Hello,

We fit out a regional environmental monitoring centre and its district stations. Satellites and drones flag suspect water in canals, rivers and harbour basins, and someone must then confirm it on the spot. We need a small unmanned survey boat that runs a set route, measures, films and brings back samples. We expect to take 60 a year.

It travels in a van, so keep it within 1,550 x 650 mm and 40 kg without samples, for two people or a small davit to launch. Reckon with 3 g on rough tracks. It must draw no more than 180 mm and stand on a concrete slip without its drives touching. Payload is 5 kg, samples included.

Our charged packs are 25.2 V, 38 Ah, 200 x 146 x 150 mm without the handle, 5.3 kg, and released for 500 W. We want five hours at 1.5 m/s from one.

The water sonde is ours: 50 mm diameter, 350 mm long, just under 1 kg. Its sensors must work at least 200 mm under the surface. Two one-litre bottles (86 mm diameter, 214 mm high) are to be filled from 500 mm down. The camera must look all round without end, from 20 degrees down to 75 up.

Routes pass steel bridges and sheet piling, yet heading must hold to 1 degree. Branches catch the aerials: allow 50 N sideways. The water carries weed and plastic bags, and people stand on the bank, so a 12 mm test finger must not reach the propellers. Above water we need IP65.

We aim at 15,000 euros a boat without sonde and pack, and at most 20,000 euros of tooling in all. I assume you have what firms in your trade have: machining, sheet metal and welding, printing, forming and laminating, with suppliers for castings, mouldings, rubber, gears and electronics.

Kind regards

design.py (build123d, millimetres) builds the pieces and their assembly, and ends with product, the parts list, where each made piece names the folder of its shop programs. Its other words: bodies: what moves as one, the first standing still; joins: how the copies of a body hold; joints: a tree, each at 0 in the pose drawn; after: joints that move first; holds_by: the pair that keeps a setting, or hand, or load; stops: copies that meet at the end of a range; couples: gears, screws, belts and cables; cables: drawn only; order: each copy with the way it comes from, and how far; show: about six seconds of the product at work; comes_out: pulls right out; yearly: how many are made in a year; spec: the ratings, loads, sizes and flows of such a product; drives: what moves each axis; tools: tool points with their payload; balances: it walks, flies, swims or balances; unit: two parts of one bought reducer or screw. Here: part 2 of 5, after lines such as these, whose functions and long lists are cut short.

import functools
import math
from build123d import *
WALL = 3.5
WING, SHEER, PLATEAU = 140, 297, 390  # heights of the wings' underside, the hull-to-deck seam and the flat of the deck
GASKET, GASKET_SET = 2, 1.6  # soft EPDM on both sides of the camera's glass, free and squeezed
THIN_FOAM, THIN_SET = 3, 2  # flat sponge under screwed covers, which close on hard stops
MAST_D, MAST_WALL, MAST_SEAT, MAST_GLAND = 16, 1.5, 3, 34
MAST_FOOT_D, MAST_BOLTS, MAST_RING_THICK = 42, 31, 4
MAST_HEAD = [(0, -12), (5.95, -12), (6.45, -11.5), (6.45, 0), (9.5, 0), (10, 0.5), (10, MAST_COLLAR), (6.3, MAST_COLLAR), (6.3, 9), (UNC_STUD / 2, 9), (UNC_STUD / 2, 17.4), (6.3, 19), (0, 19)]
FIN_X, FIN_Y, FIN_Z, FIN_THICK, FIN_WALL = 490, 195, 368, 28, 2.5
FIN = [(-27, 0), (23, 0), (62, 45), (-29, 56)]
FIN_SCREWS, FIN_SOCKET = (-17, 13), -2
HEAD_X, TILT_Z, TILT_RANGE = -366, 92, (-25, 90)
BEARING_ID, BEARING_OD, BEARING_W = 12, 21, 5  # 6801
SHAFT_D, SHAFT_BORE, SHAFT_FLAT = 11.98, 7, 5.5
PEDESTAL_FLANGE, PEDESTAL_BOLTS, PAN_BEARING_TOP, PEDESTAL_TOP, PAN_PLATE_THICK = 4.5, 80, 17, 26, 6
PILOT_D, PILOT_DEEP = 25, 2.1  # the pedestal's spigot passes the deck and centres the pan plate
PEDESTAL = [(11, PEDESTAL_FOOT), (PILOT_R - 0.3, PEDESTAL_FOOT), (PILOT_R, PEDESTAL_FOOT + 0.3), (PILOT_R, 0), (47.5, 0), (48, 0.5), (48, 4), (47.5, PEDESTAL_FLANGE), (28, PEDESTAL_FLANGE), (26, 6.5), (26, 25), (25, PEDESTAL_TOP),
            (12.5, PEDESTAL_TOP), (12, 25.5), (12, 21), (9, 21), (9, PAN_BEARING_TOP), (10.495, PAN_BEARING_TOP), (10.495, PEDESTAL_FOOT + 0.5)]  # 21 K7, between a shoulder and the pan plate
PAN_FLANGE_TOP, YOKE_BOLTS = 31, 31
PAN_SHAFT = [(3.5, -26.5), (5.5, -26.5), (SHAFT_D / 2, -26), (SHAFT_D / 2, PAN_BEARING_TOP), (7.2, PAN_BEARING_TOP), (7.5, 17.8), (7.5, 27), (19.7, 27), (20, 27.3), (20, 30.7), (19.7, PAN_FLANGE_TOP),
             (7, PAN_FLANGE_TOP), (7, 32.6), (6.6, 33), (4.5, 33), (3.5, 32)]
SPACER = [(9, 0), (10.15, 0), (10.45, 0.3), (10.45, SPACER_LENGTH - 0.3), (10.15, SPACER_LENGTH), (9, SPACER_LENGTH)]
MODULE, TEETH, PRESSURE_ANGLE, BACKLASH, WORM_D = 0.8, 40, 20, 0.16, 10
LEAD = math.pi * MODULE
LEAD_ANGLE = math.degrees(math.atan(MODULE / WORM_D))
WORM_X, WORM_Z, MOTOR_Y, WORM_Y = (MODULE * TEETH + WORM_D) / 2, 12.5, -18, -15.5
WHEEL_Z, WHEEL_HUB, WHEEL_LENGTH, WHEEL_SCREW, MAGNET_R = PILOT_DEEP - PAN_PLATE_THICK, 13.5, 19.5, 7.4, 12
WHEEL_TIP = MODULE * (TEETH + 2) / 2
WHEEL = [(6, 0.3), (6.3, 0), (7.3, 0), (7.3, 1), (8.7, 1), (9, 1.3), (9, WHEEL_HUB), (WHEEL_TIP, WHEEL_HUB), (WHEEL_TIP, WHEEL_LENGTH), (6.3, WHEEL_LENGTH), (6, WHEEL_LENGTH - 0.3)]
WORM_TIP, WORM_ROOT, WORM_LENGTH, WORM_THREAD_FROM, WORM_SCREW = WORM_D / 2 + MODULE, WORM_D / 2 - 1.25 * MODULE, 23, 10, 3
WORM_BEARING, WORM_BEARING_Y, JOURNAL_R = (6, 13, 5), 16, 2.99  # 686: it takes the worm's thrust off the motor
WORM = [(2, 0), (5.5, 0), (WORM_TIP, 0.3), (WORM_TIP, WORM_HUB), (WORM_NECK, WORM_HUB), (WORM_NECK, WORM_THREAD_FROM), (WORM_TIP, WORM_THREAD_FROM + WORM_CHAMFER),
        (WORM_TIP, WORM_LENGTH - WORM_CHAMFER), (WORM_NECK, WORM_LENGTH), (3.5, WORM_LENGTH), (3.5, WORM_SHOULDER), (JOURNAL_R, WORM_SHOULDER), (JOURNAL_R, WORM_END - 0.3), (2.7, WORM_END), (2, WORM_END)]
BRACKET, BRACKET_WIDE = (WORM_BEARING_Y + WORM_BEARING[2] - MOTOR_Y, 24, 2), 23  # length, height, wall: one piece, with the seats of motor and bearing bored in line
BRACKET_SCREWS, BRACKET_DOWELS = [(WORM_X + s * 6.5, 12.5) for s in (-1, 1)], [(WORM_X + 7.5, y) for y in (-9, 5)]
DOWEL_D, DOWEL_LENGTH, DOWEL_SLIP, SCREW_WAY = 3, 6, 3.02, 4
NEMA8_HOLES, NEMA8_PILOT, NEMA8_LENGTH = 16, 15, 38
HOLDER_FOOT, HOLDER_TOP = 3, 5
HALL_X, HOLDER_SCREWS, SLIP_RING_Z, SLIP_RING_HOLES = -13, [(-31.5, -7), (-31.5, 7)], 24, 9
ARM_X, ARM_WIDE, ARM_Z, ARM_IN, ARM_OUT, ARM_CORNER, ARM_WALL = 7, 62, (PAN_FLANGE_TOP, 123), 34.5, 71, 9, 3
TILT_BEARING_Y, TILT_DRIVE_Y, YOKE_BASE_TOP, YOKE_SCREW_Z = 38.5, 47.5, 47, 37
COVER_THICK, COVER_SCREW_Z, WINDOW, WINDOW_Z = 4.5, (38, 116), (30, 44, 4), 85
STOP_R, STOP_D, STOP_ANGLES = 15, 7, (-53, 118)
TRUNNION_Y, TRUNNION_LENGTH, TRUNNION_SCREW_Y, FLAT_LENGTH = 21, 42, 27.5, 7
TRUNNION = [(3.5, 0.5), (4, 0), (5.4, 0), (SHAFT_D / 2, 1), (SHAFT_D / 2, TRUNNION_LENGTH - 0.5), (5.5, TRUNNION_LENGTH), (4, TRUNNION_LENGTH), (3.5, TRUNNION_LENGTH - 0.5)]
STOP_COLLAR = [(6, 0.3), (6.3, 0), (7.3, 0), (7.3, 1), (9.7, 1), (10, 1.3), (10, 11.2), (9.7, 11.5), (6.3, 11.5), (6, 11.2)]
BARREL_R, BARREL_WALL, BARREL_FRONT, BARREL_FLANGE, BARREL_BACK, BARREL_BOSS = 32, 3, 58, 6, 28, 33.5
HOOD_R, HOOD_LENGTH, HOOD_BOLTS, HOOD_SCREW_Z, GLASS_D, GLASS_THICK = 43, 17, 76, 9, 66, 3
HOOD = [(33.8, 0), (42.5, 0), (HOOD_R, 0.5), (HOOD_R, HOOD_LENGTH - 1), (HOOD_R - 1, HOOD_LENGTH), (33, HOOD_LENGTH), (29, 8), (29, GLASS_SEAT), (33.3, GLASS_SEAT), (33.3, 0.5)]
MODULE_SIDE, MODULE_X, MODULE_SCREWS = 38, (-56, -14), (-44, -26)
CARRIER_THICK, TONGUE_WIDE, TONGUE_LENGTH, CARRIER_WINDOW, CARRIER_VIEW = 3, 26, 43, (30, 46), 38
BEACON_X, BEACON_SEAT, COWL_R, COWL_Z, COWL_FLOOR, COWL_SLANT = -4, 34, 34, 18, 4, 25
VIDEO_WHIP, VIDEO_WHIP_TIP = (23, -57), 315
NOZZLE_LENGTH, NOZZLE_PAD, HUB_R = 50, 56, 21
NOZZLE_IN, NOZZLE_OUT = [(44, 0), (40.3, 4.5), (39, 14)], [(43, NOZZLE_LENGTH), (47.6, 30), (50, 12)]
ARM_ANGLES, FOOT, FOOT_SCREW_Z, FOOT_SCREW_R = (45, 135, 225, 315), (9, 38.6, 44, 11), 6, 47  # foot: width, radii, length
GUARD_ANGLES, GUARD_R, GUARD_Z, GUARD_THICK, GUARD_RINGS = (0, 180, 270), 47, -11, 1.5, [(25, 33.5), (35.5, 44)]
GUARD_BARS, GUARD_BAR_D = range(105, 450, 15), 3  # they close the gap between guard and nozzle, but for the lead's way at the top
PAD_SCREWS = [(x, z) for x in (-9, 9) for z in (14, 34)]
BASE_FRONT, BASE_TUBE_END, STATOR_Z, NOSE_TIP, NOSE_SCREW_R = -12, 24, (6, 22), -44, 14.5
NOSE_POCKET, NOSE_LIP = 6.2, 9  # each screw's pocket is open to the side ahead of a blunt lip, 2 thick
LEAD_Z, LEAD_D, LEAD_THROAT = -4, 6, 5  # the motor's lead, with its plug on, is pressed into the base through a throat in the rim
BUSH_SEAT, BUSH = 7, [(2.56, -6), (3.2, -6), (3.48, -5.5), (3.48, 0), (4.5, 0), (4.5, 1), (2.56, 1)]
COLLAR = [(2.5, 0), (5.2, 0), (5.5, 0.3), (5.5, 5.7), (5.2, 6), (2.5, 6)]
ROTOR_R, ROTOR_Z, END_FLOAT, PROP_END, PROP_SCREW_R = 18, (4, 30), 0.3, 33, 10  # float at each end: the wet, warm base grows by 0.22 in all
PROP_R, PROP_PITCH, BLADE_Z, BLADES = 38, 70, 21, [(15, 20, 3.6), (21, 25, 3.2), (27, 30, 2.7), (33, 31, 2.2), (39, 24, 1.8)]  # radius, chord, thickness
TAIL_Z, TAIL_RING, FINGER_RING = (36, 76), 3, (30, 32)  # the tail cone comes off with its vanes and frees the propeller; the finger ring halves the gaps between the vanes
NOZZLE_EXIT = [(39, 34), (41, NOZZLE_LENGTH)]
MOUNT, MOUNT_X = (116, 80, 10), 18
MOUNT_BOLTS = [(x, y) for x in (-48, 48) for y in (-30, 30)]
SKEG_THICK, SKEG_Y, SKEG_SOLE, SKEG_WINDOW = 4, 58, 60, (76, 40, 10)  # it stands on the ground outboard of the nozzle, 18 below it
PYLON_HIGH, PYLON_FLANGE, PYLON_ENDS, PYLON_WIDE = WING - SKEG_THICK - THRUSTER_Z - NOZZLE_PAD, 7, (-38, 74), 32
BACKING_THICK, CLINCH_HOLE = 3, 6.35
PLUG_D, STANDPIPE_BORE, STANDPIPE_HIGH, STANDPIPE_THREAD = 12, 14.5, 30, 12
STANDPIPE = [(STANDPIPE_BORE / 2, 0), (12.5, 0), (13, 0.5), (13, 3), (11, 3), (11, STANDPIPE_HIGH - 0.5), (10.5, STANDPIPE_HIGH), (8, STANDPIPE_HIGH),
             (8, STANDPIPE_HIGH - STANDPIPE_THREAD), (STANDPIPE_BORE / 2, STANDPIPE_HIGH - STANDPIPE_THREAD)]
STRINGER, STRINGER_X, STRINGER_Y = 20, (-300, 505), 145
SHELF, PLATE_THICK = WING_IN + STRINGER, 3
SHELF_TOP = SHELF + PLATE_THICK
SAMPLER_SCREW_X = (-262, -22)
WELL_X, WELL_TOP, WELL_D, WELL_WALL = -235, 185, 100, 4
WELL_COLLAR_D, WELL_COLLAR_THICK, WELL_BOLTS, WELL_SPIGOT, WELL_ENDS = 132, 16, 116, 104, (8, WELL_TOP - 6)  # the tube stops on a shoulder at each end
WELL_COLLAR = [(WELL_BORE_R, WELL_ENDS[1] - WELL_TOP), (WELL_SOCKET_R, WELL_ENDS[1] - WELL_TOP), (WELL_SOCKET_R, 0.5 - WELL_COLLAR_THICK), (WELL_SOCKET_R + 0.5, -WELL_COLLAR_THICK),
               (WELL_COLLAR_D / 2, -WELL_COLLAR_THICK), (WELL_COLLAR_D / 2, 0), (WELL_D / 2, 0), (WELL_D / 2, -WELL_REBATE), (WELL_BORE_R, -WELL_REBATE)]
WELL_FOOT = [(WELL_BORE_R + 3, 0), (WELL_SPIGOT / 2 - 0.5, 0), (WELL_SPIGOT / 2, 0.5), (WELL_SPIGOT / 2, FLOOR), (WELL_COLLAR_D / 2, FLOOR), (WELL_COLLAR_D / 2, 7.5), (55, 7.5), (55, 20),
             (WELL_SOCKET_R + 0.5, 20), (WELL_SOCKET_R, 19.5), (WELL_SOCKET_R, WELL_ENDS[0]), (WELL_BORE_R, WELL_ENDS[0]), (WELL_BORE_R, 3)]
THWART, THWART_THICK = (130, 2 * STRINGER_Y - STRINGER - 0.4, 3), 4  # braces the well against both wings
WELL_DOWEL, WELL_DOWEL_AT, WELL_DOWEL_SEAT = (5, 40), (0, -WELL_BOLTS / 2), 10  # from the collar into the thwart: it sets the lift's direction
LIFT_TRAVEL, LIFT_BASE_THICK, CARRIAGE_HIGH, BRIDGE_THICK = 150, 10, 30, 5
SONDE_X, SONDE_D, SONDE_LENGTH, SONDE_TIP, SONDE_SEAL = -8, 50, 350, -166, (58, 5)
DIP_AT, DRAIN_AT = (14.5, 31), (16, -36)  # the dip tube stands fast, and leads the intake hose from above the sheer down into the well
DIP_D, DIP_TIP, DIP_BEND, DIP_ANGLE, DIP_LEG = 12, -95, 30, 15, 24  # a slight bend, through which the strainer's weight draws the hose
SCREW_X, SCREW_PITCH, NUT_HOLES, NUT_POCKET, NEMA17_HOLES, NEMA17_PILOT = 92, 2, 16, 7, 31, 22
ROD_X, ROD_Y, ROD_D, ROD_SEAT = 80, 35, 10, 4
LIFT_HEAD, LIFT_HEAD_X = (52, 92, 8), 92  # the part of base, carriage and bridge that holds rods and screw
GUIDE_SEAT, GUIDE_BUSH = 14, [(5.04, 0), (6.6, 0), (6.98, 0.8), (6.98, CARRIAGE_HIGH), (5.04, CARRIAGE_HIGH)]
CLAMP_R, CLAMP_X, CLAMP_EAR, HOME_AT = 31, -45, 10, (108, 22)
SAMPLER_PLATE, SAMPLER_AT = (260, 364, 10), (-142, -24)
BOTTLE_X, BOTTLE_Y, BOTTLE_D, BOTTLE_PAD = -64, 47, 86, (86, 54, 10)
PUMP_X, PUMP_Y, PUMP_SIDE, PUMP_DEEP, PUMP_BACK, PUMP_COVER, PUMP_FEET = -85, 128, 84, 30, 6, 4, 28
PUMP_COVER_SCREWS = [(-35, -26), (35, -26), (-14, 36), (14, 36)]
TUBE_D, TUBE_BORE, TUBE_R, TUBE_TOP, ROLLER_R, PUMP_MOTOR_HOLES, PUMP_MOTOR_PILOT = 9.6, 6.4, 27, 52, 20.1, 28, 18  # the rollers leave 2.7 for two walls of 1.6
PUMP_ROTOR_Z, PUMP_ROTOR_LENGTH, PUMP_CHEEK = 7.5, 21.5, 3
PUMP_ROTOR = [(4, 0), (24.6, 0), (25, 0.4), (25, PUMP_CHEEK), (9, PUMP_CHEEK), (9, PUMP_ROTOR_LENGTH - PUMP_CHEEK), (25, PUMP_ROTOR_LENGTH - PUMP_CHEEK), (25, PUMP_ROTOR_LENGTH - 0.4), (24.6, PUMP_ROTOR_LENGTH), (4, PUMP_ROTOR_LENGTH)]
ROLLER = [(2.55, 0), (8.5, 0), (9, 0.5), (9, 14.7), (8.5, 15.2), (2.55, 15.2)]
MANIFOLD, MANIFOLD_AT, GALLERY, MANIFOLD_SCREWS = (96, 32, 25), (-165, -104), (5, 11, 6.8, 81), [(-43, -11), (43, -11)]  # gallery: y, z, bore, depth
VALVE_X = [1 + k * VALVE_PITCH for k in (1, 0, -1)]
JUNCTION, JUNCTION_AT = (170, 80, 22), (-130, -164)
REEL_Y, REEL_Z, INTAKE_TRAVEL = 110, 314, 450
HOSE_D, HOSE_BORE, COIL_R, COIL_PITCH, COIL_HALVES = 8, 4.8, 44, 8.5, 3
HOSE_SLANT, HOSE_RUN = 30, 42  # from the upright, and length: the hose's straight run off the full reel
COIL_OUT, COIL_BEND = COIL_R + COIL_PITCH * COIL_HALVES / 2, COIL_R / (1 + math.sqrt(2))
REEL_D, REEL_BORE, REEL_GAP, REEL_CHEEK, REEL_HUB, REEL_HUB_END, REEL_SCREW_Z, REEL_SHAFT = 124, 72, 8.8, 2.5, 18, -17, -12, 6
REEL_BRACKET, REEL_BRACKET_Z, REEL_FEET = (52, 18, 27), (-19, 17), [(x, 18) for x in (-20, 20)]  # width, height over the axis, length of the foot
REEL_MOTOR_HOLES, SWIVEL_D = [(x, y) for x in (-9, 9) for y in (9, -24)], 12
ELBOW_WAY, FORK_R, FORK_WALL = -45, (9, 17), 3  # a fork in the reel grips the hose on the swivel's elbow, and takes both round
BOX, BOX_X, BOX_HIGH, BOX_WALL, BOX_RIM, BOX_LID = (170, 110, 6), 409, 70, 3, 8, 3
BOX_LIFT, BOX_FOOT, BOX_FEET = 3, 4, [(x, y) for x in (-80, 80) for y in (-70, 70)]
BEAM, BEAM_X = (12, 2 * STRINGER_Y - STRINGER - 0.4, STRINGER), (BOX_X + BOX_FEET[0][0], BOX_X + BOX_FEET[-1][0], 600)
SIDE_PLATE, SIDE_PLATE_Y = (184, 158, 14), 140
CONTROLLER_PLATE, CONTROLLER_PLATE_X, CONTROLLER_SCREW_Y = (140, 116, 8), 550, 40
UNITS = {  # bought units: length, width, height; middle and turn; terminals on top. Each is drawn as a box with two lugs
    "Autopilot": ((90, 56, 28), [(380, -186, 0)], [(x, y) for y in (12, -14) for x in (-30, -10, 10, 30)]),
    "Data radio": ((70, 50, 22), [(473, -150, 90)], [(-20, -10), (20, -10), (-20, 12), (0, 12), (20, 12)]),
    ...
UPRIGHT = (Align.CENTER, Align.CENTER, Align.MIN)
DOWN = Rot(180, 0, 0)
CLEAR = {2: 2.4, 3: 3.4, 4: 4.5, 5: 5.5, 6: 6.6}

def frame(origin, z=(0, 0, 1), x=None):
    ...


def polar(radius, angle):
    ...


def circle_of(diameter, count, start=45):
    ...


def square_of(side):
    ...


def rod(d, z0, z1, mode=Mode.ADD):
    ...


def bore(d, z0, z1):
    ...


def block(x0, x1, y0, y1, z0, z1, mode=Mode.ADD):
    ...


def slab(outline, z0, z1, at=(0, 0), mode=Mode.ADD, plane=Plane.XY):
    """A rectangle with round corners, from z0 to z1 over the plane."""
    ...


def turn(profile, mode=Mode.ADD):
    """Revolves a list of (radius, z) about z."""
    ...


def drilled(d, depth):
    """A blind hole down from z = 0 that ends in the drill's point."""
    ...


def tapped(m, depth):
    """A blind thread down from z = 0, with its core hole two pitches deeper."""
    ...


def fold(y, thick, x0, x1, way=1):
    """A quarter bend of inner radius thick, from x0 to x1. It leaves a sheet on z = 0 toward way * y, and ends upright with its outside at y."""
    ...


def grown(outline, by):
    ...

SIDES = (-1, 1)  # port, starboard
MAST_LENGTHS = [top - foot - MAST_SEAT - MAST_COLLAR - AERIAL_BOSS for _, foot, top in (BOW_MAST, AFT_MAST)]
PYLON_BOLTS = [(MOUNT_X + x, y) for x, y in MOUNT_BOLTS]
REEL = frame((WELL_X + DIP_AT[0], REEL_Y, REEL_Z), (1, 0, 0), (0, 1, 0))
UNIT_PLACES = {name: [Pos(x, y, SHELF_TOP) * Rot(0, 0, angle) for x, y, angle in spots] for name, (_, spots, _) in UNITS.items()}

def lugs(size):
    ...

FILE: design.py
def make_mast_ring():
    with BuildPart() as ring:
        rod(MAST_FOOT_D + 2, 0, MAST_RING_THICK)
        bore(16, 0, MAST_RING_THICK)
        with Locations(*circle_of(MAST_BOLTS, 3, 60)):
            bore(4, 0, MAST_RING_THICK)
    return ring.part


def tube(d, wall, length):
    with BuildPart() as piece:
        rod(d, 0, length)
        bore(d - 2 * wall, 0, length)
    return piece.part


def make_bow_mast():
    return tube(MAST_D, MAST_WALL, MAST_LENGTHS[0])


def make_stern_mast():
    return tube(MAST_D, MAST_WALL, MAST_LENGTHS[1])


def turned(profile):
    with BuildPart() as piece:
        turn(profile)
    return piece.part


def make_mast_head():
    return turned(MAST_HEAD)


def make_fin():
    with BuildPart() as fin:
        with BuildSketch(Plane.XZ) as side:
            Polygon(*FIN, align=None)
        extrude(amount=FIN_THICK / 2, both=True)
        fillet([edge for edge in fin.edges() if edge.center().Z > 1], 4)
        with BuildSketch(Plane.XZ):
            add(side.sketch_local)
            offset(amount=-FIN_WALL - 1)
        extrude(amount=FIN_THICK / 2 - FIN_WALL, both=True, mode=Mode.SUBTRACT)
        block(FIN[0][0] + 2, FIN[1][0] - 2, -8, 8, 0, 12)
        with Locations((FIN_SOCKET, 0)):
            bore(10.2, 0, 13)
        with Locations(*((x, 0) for x in FIN_SCREWS)):
            bore(5, 0, 9)
    return fin.part


# ======== Made pieces: thruster ========
def radial(angle, radius, z):
    """A frame that points outward from the z axis."""
    return Rot(0, 0, angle) * frame((radius, 0, z), (1, 0, 0), (0, 0, 1))


def cone_shape(base, tip, radius, mode=Mode.ADD):
    """A fairing cone about z, from its base to its tip."""
    with BuildSketch(Plane.XZ) as sketch:
        with BuildLine():
            Polyline((0, tip), (0, base), (radius, base))
            Bezier((radius, base), (radius, base + 0.55 * (tip - base)), (0.35 * radius, tip), (0, tip))
        make_face()
    revolve(sketch.sketch, Axis.Z, mode=mode)


def make_nozzle():
    wide, _, foot_out, foot_length = FOOT
    with BuildPart() as nozzle:
        with BuildSketch(Plane.XZ):
            with BuildLine():
                ThreePointArc(*NOZZLE_IN)
                Polyline(NOZZLE_IN[2], *NOZZLE_EXIT, NOZZLE_OUT[0])
                ThreePointArc(*NOZZLE_OUT)
                Polyline(NOZZLE_OUT[2], (50, 2), (48, 0), NOZZLE_IN[0])
            make_face()
        revolve(axis=Axis.Z)
        slab((30, 36, 7), -NOZZLE_PAD, -42.5, (0, 24), plane=Plane.XZ)
        with Locations(*(frame((x, NOZZLE_PAD, z), (0, 1, 0)) for x, z in PAD_SCREWS)):
            bore(5, -9, 0)
        with Locations(*(polar(GUARD_R, a) for a in GUARD_BARS)):
            rod(GUARD_BAR_D, GUARD_Z, 2)
        with Locations(*(polar(GUARD_R, a) for a in GUARD_ANGLES)):
            rod(6.5, GUARD_Z, 8)
            bore(2.3, GUARD_Z, GUARD_Z + 10)
            rod(8.5, NOZZLE_LENGTH - 24, NOZZLE_LENGTH)
            bore(4, NOZZLE_LENGTH - 8, NOZZLE_LENGTH)
        with Locations(*(Rot(0, 0, a) for a in ARM_ANGLES)):
            block(30, foot_out + 0.1, -wide / 2 - 0.15, wide / 2 + 0.15, -1, foot_length, Mode.SUBTRACT)
        with Locations(*(radial(a, FOOT_SCREW_R, FOOT_SCREW_Z) for a in ARM_ANGLES)):
            bore(3.2, -5, 0)
            bore(6.2, 0, 5)
    return nozzle.part


def make_tail_cone():
    (exit_r, exit_z), (lip_r, lip_z) = NOZZLE_EXIT
    front, back = TAIL_Z[0] + 1, lip_z + TAIL_RING
    tip_r = exit_r + (lip_r - exit_r) * (front - exit_z) / (lip_z - exit_z)
    with BuildPart() as tail:
        with PolarLocations(0, 4):
            block(HUB_R - 6, GUARD_R, -1, 1, front, back)
        turn([(0, front), (tip_r - 0.2, front), (lip_r - 0.2, lip_z), (lip_r + 1, lip_z), (lip_r + 1, back), (0, back)], Mode.INTERSECT)  # the vanes centre it in the nozzle
        cone_shape(*TAIL_Z, HUB_R)
        cone_shape(TAIL_Z[0], TAIL_Z[1] - 3, HUB_R - 2.5, Mode.SUBTRACT)
        turn([(FINGER_RING[0], front), (FINGER_RING[1], front), (FINGER_RING[1], back), (FINGER_RING[0], back)])
        turn([(lip_r, lip_z), (lip_r + 3, lip_z), (lip_r + 3, back), (lip_r, back)])
        with Locations(*(polar(GUARD_R, a) for a in GUARD_ANGLES)):
            rod(8.5, lip_z, back)
            bore(CLEAR[3], lip_z, back)
    return tail.part


def make_stator_base():
    wide, foot_in, foot_out, foot_length = FOOT
    with BuildPart() as base:
        for angle in ARM_ANGLES:
            with BuildSketch(Plane(radial(angle, HUB_R - 2, BASE_FRONT + 7))):
                Ellipse(6.5, 2.5)
            with BuildSketch(Plane(radial(angle, foot_in, foot_length / 2))):
                Ellipse(5, 3)
            loft()
        with Locations(*(Rot(0, 0, a) for a in ARM_ANGLES)):
            block(foot_in, foot_out, -wide / 2, wide / 2, 0, foot_length)
        rod(2 * HUB_R, BASE_FRONT, 2)
        bore(2 * HUB_R - 6, BASE_FRONT + 4, 2)
        rod(12, BASE_FRONT, STATOR_Z[0])
        rod(9.9, STATOR_Z[0], BASE_TUBE_END)
        bore(BUSH_SEAT, BASE_FRONT, BASE_TUBE_END)
        with Locations(*((s * NOSE_SCREW_R, 0) for s in SIDES)):
            rod(7.5, BASE_FRONT, 0)
            bore(2.3, BASE_FRONT, 0)
        with Locations(*(radial(a, foot_out, FOOT_SCREW_Z) for a in ARM_ANGLES)):
            bore(2.3, -7.5, 0)
        with Locations(radial(90, 14, LEAD_Z)):
            bore(LEAD_D + 1, 0, 10)
            block(0, STATOR_Z[0] - LEAD_Z, -LEAD_THROAT / 2, LEAD_THROAT / 2, 0, 10, Mode.SUBTRACT)
    return base.part


def make_nose_cone():
    with BuildPart() as nose:
        cone_shape(BASE_FRONT, NOSE_TIP, HUB_R)
        rod(20, BASE_FRONT - 10, BASE_FRONT, Mode.SUBTRACT)
        cone_shape(BASE_FRONT - 10, NOSE_TIP + 6, 10, Mode.SUBTRACT)
        with Locations(*((s * NOSE_SCREW_R, 0) for s in SIDES)):
            bore(3.2, BASE_FRONT - 3, BASE_FRONT)
            bore(NOSE_POCKET, NOSE_TIP, BASE_FRONT - 3)
        with Locations(*(Rot(0, 0, a) for a in (0, 180))):
            block(NOSE_SCREW_R, HUB_R, -NOSE_POCKET / 2, NOSE_POCKET / 2, NOSE_TIP, BASE_FRONT - NOSE_LIP, Mode.SUBTRACT)
    return nose.part


def make_thruster_bush():
    return turned(BUSH)


def make_thrust_collar():
    with BuildPart() as collar:
        turn(COLLAR)
        with Locations(radial(0, 0, 3)):
            bore(3, 0, 6)
    return collar.part


def propeller(hand):
    with BuildPart() as blade:
        for radius, chord, thick in BLADES:
            with BuildSketch(Plane.YZ.offset(radius)):
                with Locations((0, BLADE_Z)):
                    Ellipse(chord / 2, thick / 2, rotation=hand * math.degrees(math.atan(PROP_PITCH / (2 * math.pi * radius))))
        loft()
        rod(2 * PROP_R, 0, PROP_END, Mode.INTERSECT)
    with BuildPart() as prop:
        rod(2 * HUB_R, ROTOR_Z[0], PROP_END)
        with PolarLocations(0, 3, 30):
            add(blade.part)
        bore(2 * ROTOR_R + 0.3, 0, ROTOR_Z[1])
        with Locations(*((s * PROP_SCREW_R, 0) for s in SIDES)):
            bore(CLEAR[3], ROTOR_Z[1], PROP_END)
    return prop.part


def make_port_propeller():
    return propeller(-1)


def make_starboard_propeller():
    return propeller(1)


def make_weed_guard():
    with BuildPart() as guard:
        with BuildSketch():
            Circle(51.5)
            Circle(HUB_R + 1, mode=Mode.SUBTRACT)
            with BuildSketch(mode=Mode.SUBTRACT):
                for inner, outer in reversed(GUARD_RINGS):
                    Circle(outer)
                    Circle(inner, mode=Mode.SUBTRACT)
                with PolarLocations(0, 4):
                    Rectangle(100, 2.5, rotation=22.5, mode=Mode.SUBTRACT)
                    Rectangle(100, 2.5, rotation=67.5, mode=Mode.SUBTRACT)
            with Locations(*(polar(GUARD_R, a) for a in GUARD_ANGLES)):
                Circle(1.6, mode=Mode.SUBTRACT)
        extrude(amount=GUARD_THICK)
    return guard.part


def make_pylon():
    nose, tail = PYLON_ENDS
    with BuildPart() as pylon:
        with BuildSketch():
            with BuildLine():
                for s in SIDES:
                    Bezier((nose, 0), (nose, s * 8), (nose + 20, s * PYLON_WIDE / 2), (8, s * PYLON_WIDE / 2))
                    Line((8, s * PYLON_WIDE / 2), (36, s * PYLON_WIDE / 2))
                    Bezier((36, s * PYLON_WIDE / 2), (54, s * PYLON_WIDE / 2), (tail, s * 5), (tail, 0))
            make_face()
        extrude(amount=PYLON_HIGH)
        slab(MOUNT, PYLON_HIGH - PYLON_FLANGE, PYLON_HIGH, (MOUNT_X, 0))
        with Locations(*((z, x) for x, z in PAD_SCREWS)):
            bore(CLEAR[4], 0, PYLON_HIGH)
            bore(8, 6, PYLON_HIGH)
        with Locations(*PYLON_BOLTS):
            bore(CLEAR[5], PYLON_HIGH - PYLON_FLANGE, PYLON_HIGH)
        with Locations((LEAD_Z, 0)):
            bore(PLUG_D + 0.2, 0, PYLON_HIGH)
    return pylon.part


def skeg_leg(root, sole):
    """The leg's outline, from its root at the bend to its sole."""
    with BuildSketch() as leg:
        Polygon((-MOUNT[0] / 2, root), (MOUNT[0] / 2, root), (SKEG_SOLE / 2, sole), (-SKEG_SOLE / 2, sole), align=None)
        fillet(leg.vertices().group_by(Axis.Y)[-1], 12)
    return leg.sketch


def skeg_flange():
    with BuildSketch() as flange:
        with Locations((0, -MOUNT[1] / 2)):
            Rectangle(MOUNT[0], MOUNT[1] / 2 + SKEG_Y - 2 * SKEG_THICK, align=(Align.CENTER, Align.MIN))
        fillet(flange.vertices().group_by(Axis.Y)[0], MOUNT[2])
        RectangleRounded(*SKEG_WINDOW, mode=Mode.SUBTRACT)
        with Locations(*MOUNT_BOLTS):
            Circle(CLEAR[5] / 2, mode=Mode.SUBTRACT)
    return flange.sketch


def make_skeg():
    """Drawn upside down, on its flange."""
    flange, leg = skeg_flange(), Plane.XZ.offset(-SKEG_Y) * skeg_leg(2 * SKEG_THICK, WING)
    with BuildPart() as skeg:
        extrude(flange, SKEG_THICK)
        fold(SKEG_Y, SKEG_THICK, -MOUNT[0] / 2, MOUNT[0] / 2)
        extrude(leg, SKEG_THICK, dir=(0, -1, 0))
    return skeg.part


def make_thruster_backing():
    with BuildPart() as plate:
        slab(MOUNT, 0, BACKING_THICK, (MOUNT_X, 0))
        with Locations(*PYLON_BOLTS):
            bore(CLINCH_HOLE, 0, BACKING_THICK)
        with Locations((LEAD_Z, 0)):
            bore(26.4, 0, BACKING_THICK)
    return plate.part


def make_standpipe():
    return turned(STANDPIPE)


# ======== Made pieces: camera head ========
def make_pedestal():
    with BuildPart() as pedestal:
        turn(PEDESTAL)
        with Locations(*circle_of(PEDESTAL_BOLTS, 4)):
            bore(CLEAR[6], 0, PEDESTAL_FLANGE)
    return pedestal.part


def make_bearing_spacer():
    return turned(SPACER)


def make_pan_plate():
    """In the frame of the pan's worm stage."""
    with BuildPart() as plate:
        rod(PEDESTAL_BOLTS + 16, -PAN_PLATE_THICK, 0)
        bore(19, -PAN_PLATE_THICK, 0)
        bore(PILOT_D, -PAN_PLATE_THICK, PILOT_DEEP - PAN_PLATE_THICK)
        for d, spots in ((6, circle_of(PEDESTAL_BOLTS, 4)), (3, BRACKET_SCREWS + HOLDER_SCREWS), (DOWEL_D, BRACKET_DOWELS)):
            with Locations(*spots):
                bore(d, -PAN_PLATE_THICK, 0)
    return plate.part


PAN_FLATS = [-WALL - PAN_PLATE_THICK - WHEEL_Z - WHEEL_SCREW]
TRUNNION_FLATS = [TRUNNION_SCREW_Y - TRUNNION_Y, TILT_DRIVE_Y + WHEEL_Z + WHEEL_SCREW - TRUNNION_Y]


def flats(places):
    with Locations(*((0, 0, z) for z in places)):
        block(SHAFT_FLAT, SHAFT_D, -SHAFT_D, SHAFT_D, -FLAT_LENGTH / 2, FLAT_LENGTH / 2, Mode.SUBTRACT)


def make_pan_shaft():
    with BuildPart() as shaft:
        turn(PAN_SHAFT)
        flats(PAN_FLATS)
        with Locations(*circle_of(YOKE_BOLTS, 4)):
            bore(3, 27, PAN_FLANGE_TOP)
    return shaft.part


def make_trunnion():
    with BuildPart() as shaft:
        turn(TRUNNION)
        flats(TRUNNION_FLATS)
    return shaft.part


def make_stop_collar():
    with BuildPart() as collar:
        turn(STOP_COLLAR)
        with Locations(radial(0, 0, WHEEL_SCREW)):
            bore(3, 0, 11)
    return collar.part


def worm_gap(r):
    """Half the width of the worm's groove at radius r."""
    return (LEAD / 2 + BACKLASH / 2) / 2 + (r - WORM_D / 2) * math.tan(math.radians(PRESSURE_ANGLE))


def make_worm():
    first = -WORM_Y - 3 * LEAD
    with BuildPart() as groove:
        with BuildSketch(Plane.XZ):
            Polygon(*((r, first + s * worm_gap(r)) for r, s in ((WORM_ROOT, -1), (WORM_TIP + 0.1, -1), (WORM_TIP + 0.1, 1), (WORM_ROOT, 1))), align=None)
        sweep(path=Helix(LEAD, LEAD, WORM_D / 2, center=(0, 0, first), mode=Mode.PRIVATE), is_frenet=True)
    with BuildPart() as worm:
        turn(WORM)
        for k in range(7):
            add(Pos(0, 0, k * LEAD) * groove.part, mode=Mode.SUBTRACT)
        with Locations(radial(90, 0, WORM_SCREW)):
            bore(3, 0, 7)
    return worm.part


def make_worm_wheel():
    pitch_r, face = MODULE * TEETH / 2, WHEEL_LENGTH - WHEEL_HUB
    base_r, root_r = pitch_r * math.cos(math.radians(PRESSURE_ANGLE)), pitch_r - 1.25 * MODULE
    involute = lambda r: math.degrees(math.tan(math.acos(base_r / max(r, base_r))) - math.acos(base_r / max(r, base_r)))
    half = lambda r: math.degrees((LEAD / 2 - BACKLASH / 2) / 2 / pitch_r) + involute(pitch_r) - involute(r)
    twist = math.degrees(face * math.tan(math.radians(LEAD_ANGLE)) / pitch_r)
    radii = (root_r, pitch_r, WHEEL_TIP)
    with BuildSketch(Plane.XY.offset(WHEEL_HUB)) as teeth:
        with BuildLine():
            for k in range(TEETH):
                here, ahead = (n * 360 / TEETH - twist / 2 for n in (k, k + 1))
                up, down = ([polar(r, here + s * half(r)) for r in radii] for s in SIDES)
                ThreePointArc(*up)
                ThreePointArc(up[2], polar(WHEEL_TIP, here), down[2])
                ThreePointArc(*down)
                Line(down[0], polar(root_r, ahead - half(root_r)))
        make_face()
    with BuildPart() as wheel:
        turn([(min(r, root_r - 1), z) for r, z in WHEEL])
        add(Solid.extrude_linear_with_rotation(teeth.sketch.face(), (0, 0, WHEEL_HUB), (0, 0, face), twist))
        turn([(0, 0), *WHEEL[1::-1], *WHEEL[:-3:-1], (0, WHEEL_LENGTH)], Mode.SUBTRACT)
        with Locations(radial(90, 0, WHEEL_SCREW)):
            bore(3, 0, 10)
        with Locations(Pos(-MAGNET_R, 0, WHEEL_HUB) * DOWN):
            drilled(3.1, 2)
    return wheel.part


MOTOR_SEAT = frame((WORM_X, MOTOR_Y, WORM_Z), (0, 1, 0), (1, 0, 0))


def make_motor_bracket():
    length, high, wall = BRACKET
    with BuildPart() as bracket:
        with Locations((WORM_X, MOTOR_Y)):
            block(-BRACKET_WIDE / 2, BRACKET_WIDE / 2, 0, length, 0, high)
            block(-BRACKET_WIDE, BRACKET_WIDE, wall, length - WORM_BEARING[2], wall, high, Mode.SUBTRACT)
        for d, spots in ((CLEAR[3], BRACKET_SCREWS), (DOWEL_SLIP, BRACKET_DOWELS)):
            with Locations(*spots):
                bore(d, 0, wall)
        with Locations(MOTOR_SEAT):
            bore(NEMA8_PILOT + 0.02, 0, wall)
            bore(WORM_BEARING[1], wall, length)
            with Locations(*square_of(NEMA8_HOLES)):
                bore(CLEAR[2], 0, wall)
                bore(SCREW_WAY, wall, length)
    return bracket.part


def make_slip_ring_holder():
    with BuildPart() as holder:
        block(-36, -20, -13, 13, 0, HOLDER_FOOT)
        block(-26, -20, -13, 13, 0, SLIP_RING_Z)
        block(-26, 0, -13, 13, SLIP_RING_Z - HOLDER_TOP, SLIP_RING_Z)
        rod(26, SLIP_RING_Z - HOLDER_TOP, SLIP_RING_Z)
        bore(9, SLIP_RING_Z - HOLDER_TOP, SLIP_RING_Z)
        with Locations(*HOLDER_SCREWS):
            bore(CLEAR[3], 0, HOLDER_FOOT)
        with Locations(*((0, s * SLIP_RING_HOLES) for s in SIDES)):
            bore(1.7, SLIP_RING_Z - HOLDER_TOP, SLIP_RING_Z)
    return holder.part


ARM_OUTLINE, ARM_MIDDLE = (ARM_WIDE, ARM_Z[1] - ARM_Z[0], ARM_CORNER), sum(ARM_Z) / 2


def make_yoke():
    bearing_out = TILT_BEARING_Y + BEARING_W
    with BuildPart() as yoke:
        slab((44, YOKE_BASE_TOP - ARM_Z[0], 7), -ARM_IN - 1, ARM_IN + 1, (1, (YOKE_BASE_TOP + ARM_Z[0]) / 2), plane=Plane.XZ)
        rod(48, PEDESTAL_TOP + 1.5, YOKE_SCREW_Z + 2)
        for s in SIDES:
            slab(ARM_OUTLINE, s * ARM_IN, s * ARM_OUT, (ARM_X, ARM_MIDDLE), plane=Plane.XZ)
            slab(grown(ARM_OUTLINE, -ARM_WALL), s * (ARM_IN + ARM_WALL), s * ARM_OUT, (ARM_X, ARM_MIDDLE), Mode.SUBTRACT, Plane.XZ)
        # Port arm: seats of motor bracket and home switch. Starboard arm: the two tilt stops.
        block(11, ARM_X + ARM_WIDE / 2 - 1, -ARM_IN - 1, -TILT_DRIVE_Y, TILT_Z + MOTOR_Y, TILT_Z + 22)
        block(HALL_X - 4, -9, -ARM_IN - 1, -TILT_DRIVE_Y, TILT_Z - 6, TILT_Z + 6)
        with Locations(*(frame((x, -TILT_DRIVE_Y, TILT_Z + z), (0, -1, 0)) for x, z in BRACKET_SCREWS)):
            bore(4, -8, 0)
        with Locations(*(frame((x, -TILT_DRIVE_Y, TILT_Z + z), (0, -1, 0)) for x, z in BRACKET_DOWELS)):
            bore(DOWEL_D, -DOWEL_LENGTH, 0)
        with Locations(*(frame((polar(STOP_R, a)[1], 0, TILT_Z + polar(STOP_R, a)[0]), (0, 1, 0)) for a in STOP_ANGLES)):
            rod(STOP_D, ARM_IN + 1, TILT_DRIVE_Y + 7)
        with Locations(*(frame((0, 0, TILT_Z), (0, s, 0)) for s in SIDES)):
            rod(BEARING_OD + 7, ARM_IN + 1, bearing_out)
            bore(18.1, ARM_IN, ARM_IN + 3)
            bore(17, ARM_IN, bearing_out)
            bore(BEARING_OD, TILT_BEARING_Y, bearing_out)
            bore(BEARING_OD + 0.6, bearing_out - 0.4, TILT_DRIVE_Y)
        # Bosses for the covers' screws, which stand proud of the rims as hard stops
        for s in SIDES:
            for z, end in zip(COVER_SCREW_Z, ARM_Z):
                block(ARM_X - 3, ARM_X + 3, s * (ARM_OUT - 9), s * ARM_OUT, z, end)
        with Locations(*(frame((ARM_X, 0, z), (0, s, 0)) for z in COVER_SCREW_Z for s in SIDES)):
            rod(7.5, ARM_OUT - 9, ARM_OUT + THIN_SET)
            bore(4, ARM_OUT - 5, ARM_OUT + THIN_SET)
        # Seat on the pan shaft, and the cable way from it to both arms
        bore(41, PEDESTAL_TOP, PAN_FLANGE_TOP)
        bore(14.2, PAN_FLANGE_TOP, YOKE_SCREW_Z)
        block(-6, 6, -ARM_IN - ARM_WALL, ARM_IN + ARM_WALL, ARM_Z[0] + 4, YOKE_BASE_TOP - 2, Mode.SUBTRACT)
        with Locations(*circle_of(YOKE_BOLTS, 4)):
            bore(CLEAR[3], PAN_FLANGE_TOP, YOKE_SCREW_Z)
            bore(6.2, YOKE_SCREW_Z, YOKE_BASE_TOP)
        with Locations(VIDEO_WHIP):
            bore(CLEAR[6], ARM_Z[1] - ARM_WALL - 1, ARM_Z[1])
    return yoke.part


def make_arm_cover():
    with BuildPart() as cover:
        slab(ARM_OUTLINE, 0, COVER_THICK, (0, ARM_MIDDLE))
        fillet(cover.faces().sort_by(Axis.Z)[-1].edges(), 1.5)
        slab(grown(WINDOW, 0.2), COVER_THICK - 1.5, COVER_THICK, (0, WINDOW_Z), Mode.SUBTRACT)
        slab(grown(WINDOW, -3), 0, COVER_THICK, (0, WINDOW_Z), Mode.SUBTRACT)
        with Locations(*((0, z) for z in COVER_SCREW_Z)):
            bore(CLEAR[3], 0, COVER_THICK)
    return cover.part


def make_arm_window():
    with BuildPart() as window:
        slab(WINDOW, 0, 1.5)
    return window.part


def make_arm_gasket():
    with BuildPart() as gasket:
        slab(ARM_OUTLINE, 0, THIN_FOAM, (0, ARM_MIDDLE))
        slab(grown(ARM_OUTLINE, -ARM_WALL), 0, THIN_FOAM, (0, ARM_MIDDLE), Mode.SUBTRACT)
    return gasket.part


def make_barrel():
    along = frame((0, 0, 0), (-1, 0, 0), (0, 1, 0))
    with BuildPart() as barrel:
        for inset, mode in ((0, Mode.ADD), (BARREL_WALL, Mode.SUBTRACT)):
            with BuildSketch():
                with BuildLine():
                    FilletPolyline((BARREL_BACK - inset, 0), (BARREL_BACK - inset, BARREL_R - inset), (-BARREL_FRONT, BARREL_R - inset), radius=20 - inset)
                    Polyline((-BARREL_FRONT, BARREL_R - inset), (-BARREL_FRONT, 0), (BARREL_BACK - inset, 0))
                make_face()
            revolve(axis=Axis.X, mode=mode)
        with Locations(along):
            rod(2 * HOOD_R, BARREL_FRONT - BARREL_FLANGE, BARREL_FRONT)
            bore(2 * (BARREL_R - BARREL_WALL), BARREL_FRONT - BARREL_FLANGE, BARREL_FRONT)
            with Locations(*circle_of(HOOD_BOLTS, 4)):
                bore(4, BARREL_FRONT - 5, BARREL_FRONT)
        with Locations(*((0, s * TRUNNION_SCREW_Y) for s in SIDES)):
            rod(9, 0, 20)
        with Locations(*(frame((0, 0, 0), (0, s, 0)) for s in SIDES)):
            rod(24, TRUNNION_Y - 2, BARREL_BOSS)
            bore(BEARING_ID, TRUNNION_Y, BARREL_BOSS)
            bore(9, 0, TRUNNION_Y)
        with Locations(*((0, s * TRUNNION_SCREW_Y) for s in SIDES)):
            bore(4, 0, 12)
            bore(5, 12, BARREL_R)
        with Locations((BEACON_X, 0)):
            rod(24, BEACON_SEAT - 10, BEACON_SEAT)
            bore(9, 0, BEACON_SEAT)
        block(MODULE_SCREWS[0] - 6, MODULE_SCREWS[1] + 6, -7, 7, 2 - BARREL_R, -MODULE_SIDE / 2 - CARRIER_THICK)
        with Locations(*((x, 0) for x in MODULE_SCREWS)):
            bore(CLEAR[3], -BARREL_R, 0)
            bore(7.5, -BARREL_R - 1, -MODULE_SIDE / 2 - 6)
    return barrel.part


TONGUE_ROOT, TONGUE_HOLES = -MODULE_SIDE / 2 - 2 * CARRIER_THICK, [BARREL_FRONT + CARRIER_THICK + x for x in MODULE_SCREWS]


def carrier_ring():
    with BuildSketch() as ring:
        Circle(HOOD_R)
        Circle(CARRIER_VIEW / 2, mode=Mode.SUBTRACT)
        with Locations((0, TONGUE_ROOT)):
            Rectangle(*CARRIER_WINDOW, align=(Align.CENTER, Align.MIN), mode=Mode.SUBTRACT)
        with Locations(*circle_of(HOOD_BOLTS, 4)):
            Circle(CLEAR[3] / 2, mode=Mode.SUBTRACT)
    return ring.sketch


def make_camera_carrier():
    """z runs aft from the hood's seat, y up. The tongue is folded out of the window."""
    ring, half, seat = carrier_ring(), TONGUE_WIDE / 2, -MODULE_SIDE / 2
    with BuildPart() as carrier:
        extrude(ring, CARRIER_THICK)
        fold(seat, CARRIER_THICK, -half, half)
        block(-half, half, seat - CARRIER_THICK, seat, 2 * CARRIER_THICK, TONGUE_LENGTH)
        with Locations(*(frame((0, seat, z), (0, 1, 0)) for z in TONGUE_HOLES)):
            bore(CLEAR[3], -CARRIER_THICK, 0)
    return carrier.part


def make_hood():
    with BuildPart() as hood:
        turn(HOOD)
        with Locations(*circle_of(HOOD_BOLTS, 4)):
            bore(CLEAR[3], 0, HOOD_SCREW_Z)
            bore(6, HOOD_SCREW_Z, HOOD_LENGTH)
    return hood.part


def make_glass_gasket():
    return tube(GLASS_D, 4, GASKET)


def make_beacon_cowl():
    with BuildPart() as cowl:
        with Locations((0, 0, COWL_Z)):
            Sphere(COWL_R)
        split(bisect_by=Plane.XY, keep=Keep.TOP)
        split(bisect_by=Plane(Pos(0, 0, COWL_Z + 8) * Rot(0, -COWL_SLANT, 0)), keep=Keep.BOTTOM)
        bore(53, COWL_FLOOR, 2 * COWL_R)
        bore(8.5, 0, COWL_FLOOR)
    return cowl.part


# ======== Made pieces: probe lift ========
def make_well_tube():
    return tube(WELL_D, WELL_WALL, WELL_ENDS[1] - WELL_ENDS[0])


def make_well_foot():
    return turned(WELL_FOOT)

def make_well_collar():
    with BuildPart() as collar:
        turn(WELL_COLLAR)
        with Locations(*circle_of(WELL_BOLTS, 4)):
            bore(5, -WELL_COLLAR_THICK, 0)
        with Locations(Pos(*WELL_DOWEL_AT, -WELL_COLLAR_THICK) * DOWN):
            drilled(WELL_DOWEL[0] + 0.1, WELL_DOWEL_SEAT)
    return collar.part


def make_thwart():
    with BuildPart() as thwart:
        slab(THWART, 0, THWART_THICK)
        bore(WELL_D + 0.4, 0, THWART_THICK)
        with Locations(WELL_DOWEL_AT):
            bore(WELL_DOWEL[0] + 0.2, 0, THWART_THICK)
    return thwart.part


ROD_SPOTS = [(ROD_X, s * ROD_Y) for s in SIDES]
LIFT_MOTOR_HOLES = [(SCREW_X + x, y) for x, y in square_of(NEMA17_HOLES)]


def lift_base_outline():
    with BuildSketch() as outline:
        Circle(WELL_COLLAR_D / 2)
        with Locations((LIFT_HEAD_X - 20, 0)):
            RectangleRounded(LIFT_HEAD[0] + 40, *LIFT_HEAD[1:])
        fillet([v for v in outline.vertices() if 40 < v.X < 60], 8)
    return outline.sketch


def make_lift_base():
    top = LIFT_BASE_THICK
    with BuildPart() as base:
        extrude(lift_base_outline(), top)
        with Locations((SONDE_X, 0)):
            bore(SONDE_D + 1, 0, top)
            bore(SONDE_SEAL[0], top - SONDE_SEAL[1], top)
        with Locations(DIP_AT):
            bore(DIP_D + 0.1, 0, top)
        with Locations(DRAIN_AT):
            bore(8, 0, top)
        with Locations((SCREW_X, 0)):
            bore(NEMA17_PILOT + 0.1, 0, top)
        with Locations(*LIFT_MOTOR_HOLES):
            bore(CLEAR[3], 0, top)
            bore(6, top - 3.5, top)
        with Locations(*circle_of(WELL_BOLTS, 4), *ROD_SPOTS):
            bore(CLEAR[5], 0, top)
        with Locations(*ROD_SPOTS):
            bore(ROD_D, top - ROD_SEAT, top)
    return base.part


def make_carriage():
    top = CARRIAGE_HIGH
    with BuildPart() as carriage:
        with BuildSketch():
            with Locations((SONDE_X, 0)):
                Circle(CLAMP_R)
            with Locations((CLAMP_X + 5, 0)):
                RectangleRounded(24, 2 * CLAMP_EAR, 2)
            with Locations((LIFT_HEAD_X / 2, 0)):
                Rectangle(LIFT_HEAD_X, 44)
            with Locations((LIFT_HEAD_X, 0)):
                RectangleRounded(*LIFT_HEAD)
        extrude(amount=top)
        slab((24, 32, 4), 4, top, (58, 0), Mode.SUBTRACT)
        with Locations((SONDE_X, 0)):
            bore(SONDE_D + 0.05, 0, top)
        block(CLAMP_X - 10, SONDE_X, -1, 1, 0, top, Mode.SUBTRACT)
        with Locations(frame((CLAMP_X, 0, top / 2), (0, 1, 0))):
            bore(CLEAR[4], -CLAMP_EAR, 0)
            bore(5, 0, CLAMP_EAR)
        with Locations(*ROD_SPOTS):
            bore(GUIDE_SEAT, 0, top)
        with Locations((SCREW_X, 0)):
            bore(10.4, 0, top)
            bore(23, top - NUT_POCKET, top)
            with Locations(*circle_of(NUT_HOLES, 4)):
                bore(2.3, top - NUT_POCKET - 8, top)
        with Locations(HOME_AT):
            bore(3.1, top - 2, top)
    return carriage.part


def make_guide_bush():
    return turned(GUIDE_BUSH)


def make_lift_bridge():
    with BuildPart() as bridge:
        slab(LIFT_HEAD, 0, BRIDGE_THICK, (LIFT_HEAD_X, 0))
        with Locations(*ROD_SPOTS):
            bore(CLEAR[5], 0, BRIDGE_THICK)
        with Locations((SCREW_X, 0)):
            bore(9, 0, BRIDGE_THICK)
    return bridge.part


# The hose leaves the full reel on a slant, and makes half of its turn to the upright in the open, ahead of the dip tube's mouth
COIL_END = Vector(0, REEL_Y, REEL_Z) + Vector(0, *polar(COIL_OUT, 180 - HOSE_SLANT))
HOSE_KNEE = COIL_END - Vector(0, *polar(HOSE_RUN, 90 - HOSE_SLANT))
DIP_CORNER = HOSE_KNEE.Z - (HOSE_KNEE.Y - DIP_AT[1]) / math.tan(math.radians(DIP_ANGLE)) - WELL_TOP
DIP_BACK = DIP_BEND * math.tan(math.radians(DIP_ANGLE / 2))
DIP_MOUTH = Pos(0, 0, DIP_CORNER) * Rot(-DIP_ANGLE, 0, 0) * Pos(0, 0, DIP_BACK + DIP_LEG)


def make_dip_tube():
    with BuildPart() as pipe:
        with BuildLine(Plane.YZ):
            FilletPolyline((0, DIP_TIP), (0, DIP_CORNER), (DIP_MOUTH.position.Y, DIP_MOUTH.position.Z), radius=DIP_BEND)
        with BuildSketch(Plane.XY.offset(DIP_TIP)):
            Circle(DIP_D / 2)
            Circle(DIP_D / 2 - 1, mode=Mode.SUBTRACT)
        sweep()
    return pipe.part


def spiral(radius, halves):
    """Start, middle and end of half circles that wind out from (radius, 0), by the coil's pitch in each turn."""
    step = COIL_PITCH / 4
    return [[(s * r, 0), (-s * step, s * (r + step)), (-s * (r + 2 * step), 0)] for s, r in (((-1) ** k, radius + 2 * step * k) for k in range(halves))]


def make_reel():
    half, core = REEL_GAP / 2, spiral(COIL_R - HOSE_D / 2, 2)
    with BuildPart() as reel:
        with BuildSketch():
            with BuildLine():
                for arc in core:
                    ThreePointArc(*arc)
                Line(core[-1][-1], core[0][0])
            make_face()
        extrude(amount=half, both=True)
        block(0, REEL_D, -COIL_BEND - HOSE_D, 0, -half, half, Mode.SUBTRACT)  # the hose's way in to the swivel
        for s in SIDES:
            rod(REEL_D, s * half, s * (half + REEL_CHEEK))
        bore(REEL_BORE, -half, half + REEL_CHEEK)
        rod(REEL_HUB, REEL_HUB_END, -half)
        bore(REEL_SHAFT + 0.1, REEL_HUB_END, -half)
        with Locations(Rot(0, 0, ELBOW_WAY)):
            for s in SIDES:
                block(*FORK_R, s * (HOSE_D / 2 - 0.15), s * (HOSE_D / 2 + FORK_WALL), -half, half)
        with Locations(radial(90, 0, REEL_SCREW_Z)):
            bore(4, 0, REEL_HUB / 2)
    return reel.part


REEL_HIGH = REEL_Z - SHELF_TOP


def reel_upright():
    wide, top, _ = REEL_BRACKET
    with BuildSketch() as upright:
        with Locations((0, top)):
            Rectangle(wide, top + REEL_HIGH - 2 * PLATE_THICK, align=(Align.CENTER, Align.MAX))
        fillet(upright.vertices().group_by(Axis.Y)[-1], 10)
        Circle(SWIVEL_D / 2 + 0.2, mode=Mode.SUBTRACT)
        with Locations(*REEL_MOTOR_HOLES):
            Circle(CLEAR[3] / 2, mode=Mode.SUBTRACT)
    return upright.sketch


def make_reel_bracket():
    """One carries the swivel, and one, turned round, the motor."""
    upright, (wide, _, foot) = reel_upright(), REEL_BRACKET
    with BuildPart() as bracket:
        extrude(upright, PLATE_THICK)
        fold(-REEL_HIGH, PLATE_THICK, -wide / 2, wide / 2, -1)
        block(-wide / 2, wide / 2, -REEL_HIGH, PLATE_THICK - REEL_HIGH, 2 * PLATE_THICK, foot)
        with Locations(*(frame((x, -REEL_HIGH, z), (0, 1, 0)) for x, z in REEL_FEET)):
            bore(CLEAR[3], 0, PLATE_THICK)
    return bracket.part


# ======== Made pieces: sampler ========
PUMP_SCREWS = [(PUMP_X + s * PUMP_FEET, PUMP_Y - PUMP_DEEP / 2) for s in SIDES]
REEL_BRACKETS = [REEL * Pos(0, 0, z) * Rot(0, angle, 0) for z, angle in zip(REEL_BRACKET_Z, (180, 0))]
REEL_FOOT_SCREWS = [at * frame((x, PLATE_THICK - REEL_HIGH, z), (0, 1, 0)) for at in REEL_BRACKETS for x, z in REEL_FEET]
SAMPLER_THREADS = [*((MANIFOLD_AT[0] + x, MANIFOLD_AT[1] + y) for x, y in MANIFOLD_SCREWS), *((JUNCTION_AT[0] + x, JUNCTION_AT[1]) for x, _ in lugs(JUNCTION)),
                   *((at.position.X, at.position.Y) for at in REEL_FOOT_SCREWS)]


def make_sampler_plate():
    with BuildPart() as plate:
        slab(SAMPLER_PLATE, 0, PLATE_THICK, SAMPLER_AT)
        slab((240, 144, 10), 0, PLATE_THICK, (WELL_X, 0), Mode.SUBTRACT)
        with Locations(*((BOTTLE_X, s * BOTTLE_Y) for s in SIDES)):
            bore(BOTTLE_D + 1, 0, PLATE_THICK)
        with Locations(*((x, s * STRINGER_Y) for x in SAMPLER_SCREW_X for s in SIDES), *PUMP_SCREWS):
            bore(CLEAR[4], 0, PLATE_THICK)
        with Locations(*SAMPLER_THREADS):
            bore(3, 0, PLATE_THICK)
    return plate.part


def make_bottle_pad():
    with BuildPart() as pad:
        slab((*BOTTLE_PAD[:2], 10), 0, BOTTLE_PAD[2])
    return pad.part


PUMP_BODY = (PUMP_SIDE, PUMP_SIDE, 5)
PUMP_MIDDLE, TRACK_D, TUBE_HOLE = PUMP_ROTOR_Z + PUMP_ROTOR_LENGTH / 2, 2 * TUBE_R + TUBE_D, TUBE_D - 0.1


def make_pump_housing():
    with BuildPart() as housing:
        slab(PUMP_BODY, 0, PUMP_DEEP)
        bore(TRACK_D, PUMP_BACK, PUMP_DEEP)
        with Locations(*(frame((s * TUBE_R, 0, PUMP_MIDDLE), (0, 1, 0)) for s in SIDES)):
            bore(TUBE_HOLE, 0, PUMP_SIDE / 2)
        bore(PUMP_MOTOR_PILOT + 0.1, 0, PUMP_BACK)
        with Locations(*circle_of(PUMP_MOTOR_HOLES, 4)):
            bore(CLEAR[3], 0, PUMP_BACK)
            bore(6, PUMP_BACK - 2, PUMP_BACK)
        with Locations(*((x, y, PUMP_DEEP) for x, y in PUMP_COVER_SCREWS)):
            tapped(4, 10)
        with Locations(*(frame((x - PUMP_X, -PUMP_SIDE / 2, PUMP_DEEP / 2), (0, -1, 0)) for x, _ in PUMP_SCREWS)):
            tapped(4, 11)
        with Locations(radial(90, TUBE_R, PUMP_MIDDLE)):
            bore(5, 0, PUMP_SIDE / 2)  # for the key of the rotor's set screw
    return housing.part


def make_pump_cover():
    with BuildPart() as cover:
        slab(PUMP_BODY, 0, PUMP_COVER)
        with Locations(*PUMP_COVER_SCREWS):
            bore(CLEAR[4], 0, PUMP_COVER)
    return cover.part


def make_pump_rotor():
    with BuildPart() as rotor:
        turn(PUMP_ROTOR)
        with Locations(*circle_of(2 * ROLLER_R, 3, 270)):
            bore(5, 0, PUMP_ROTOR_LENGTH)
        with Locations(radial(90, 0, PUMP_ROTOR_LENGTH / 2)):
            bore(4, 0, 10)
    return rotor.part


def make_pump_roller():
    return turned(ROLLER)


def make_manifold():
    length, _, high = MANIFOLD
    y, z, d, deep = GALLERY
    with BuildPart() as manifold:
        Box(*MANIFOLD, align=UPRIGHT)
        with Locations(frame((length / 2, y, z), (1, 0, 0))):
            drilled(d, deep)
            bore(8, -9, 0)
        with Locations(*((x, y, high) for x in VALVE_X)):
            drilled(d, high - z - 1)
            bore(8, -9, 0)
        with Locations(*MANIFOLD_SCREWS):
            bore(CLEAR[3], 0, high)
    return manifold.part


# ======== Made pieces: electrics ========
UNIT_SCREWS = [at * Pos(*lug) for name, (size, _, _) in UNITS.items() for at in UNIT_PLACES[name] for lug in lugs(size)]
BOX_SCREWS = [(BOX_X + x, y) for x, y in BOX_FEET]
CONTROLLER_SCREWS = [(BEAM_X[1], s * CONTROLLER_SCREW_Y) for s in SIDES]
RADIO_TRAY, POWER_TRAY = ((SIDE_PLATE, (BOX_X, s * SIDE_PLATE_Y)) for s in SIDES)
CONTROLLER_TRAY = (CONTROLLER_PLATE, (CONTROLLER_PLATE_X, 0))


def lying_on(tray, spots):
    (length, width, _), middle = tray
    return [(x, y) for x, y in spots if abs(x - middle[0]) < length / 2 and abs(y - middle[1]) < width / 2]


def tray_threads(tray):
    return lying_on(tray, [(at.position.X, at.position.Y) for at in UNIT_SCREWS])


def unit_plate(tray):
    with BuildPart() as plate:
        slab(tray[0], 0, PLATE_THICK, tray[1])
        with Locations(*lying_on(tray, BOX_SCREWS + CONTROLLER_SCREWS)):
            bore(CLEAR[4], 0, PLATE_THICK)
        with Locations(*tray_threads(tray)):
            bore(3, 0, PLATE_THICK)
    return plate.part


def make_power_plate():
    return unit_plate(POWER_TRAY)


def make_radio_plate():
    return unit_plate(RADIO_TRAY)


def make_controller_plate():
    return unit_plate(CONTROLLER_TRAY)


BOX_FLANGE, BOX_INSIDE, BOX_REBATE = (*grown(BOX, BOX_RIM)[:2], 4), grown(BOX, -BOX_WALL), grown(BOX, 0.5)
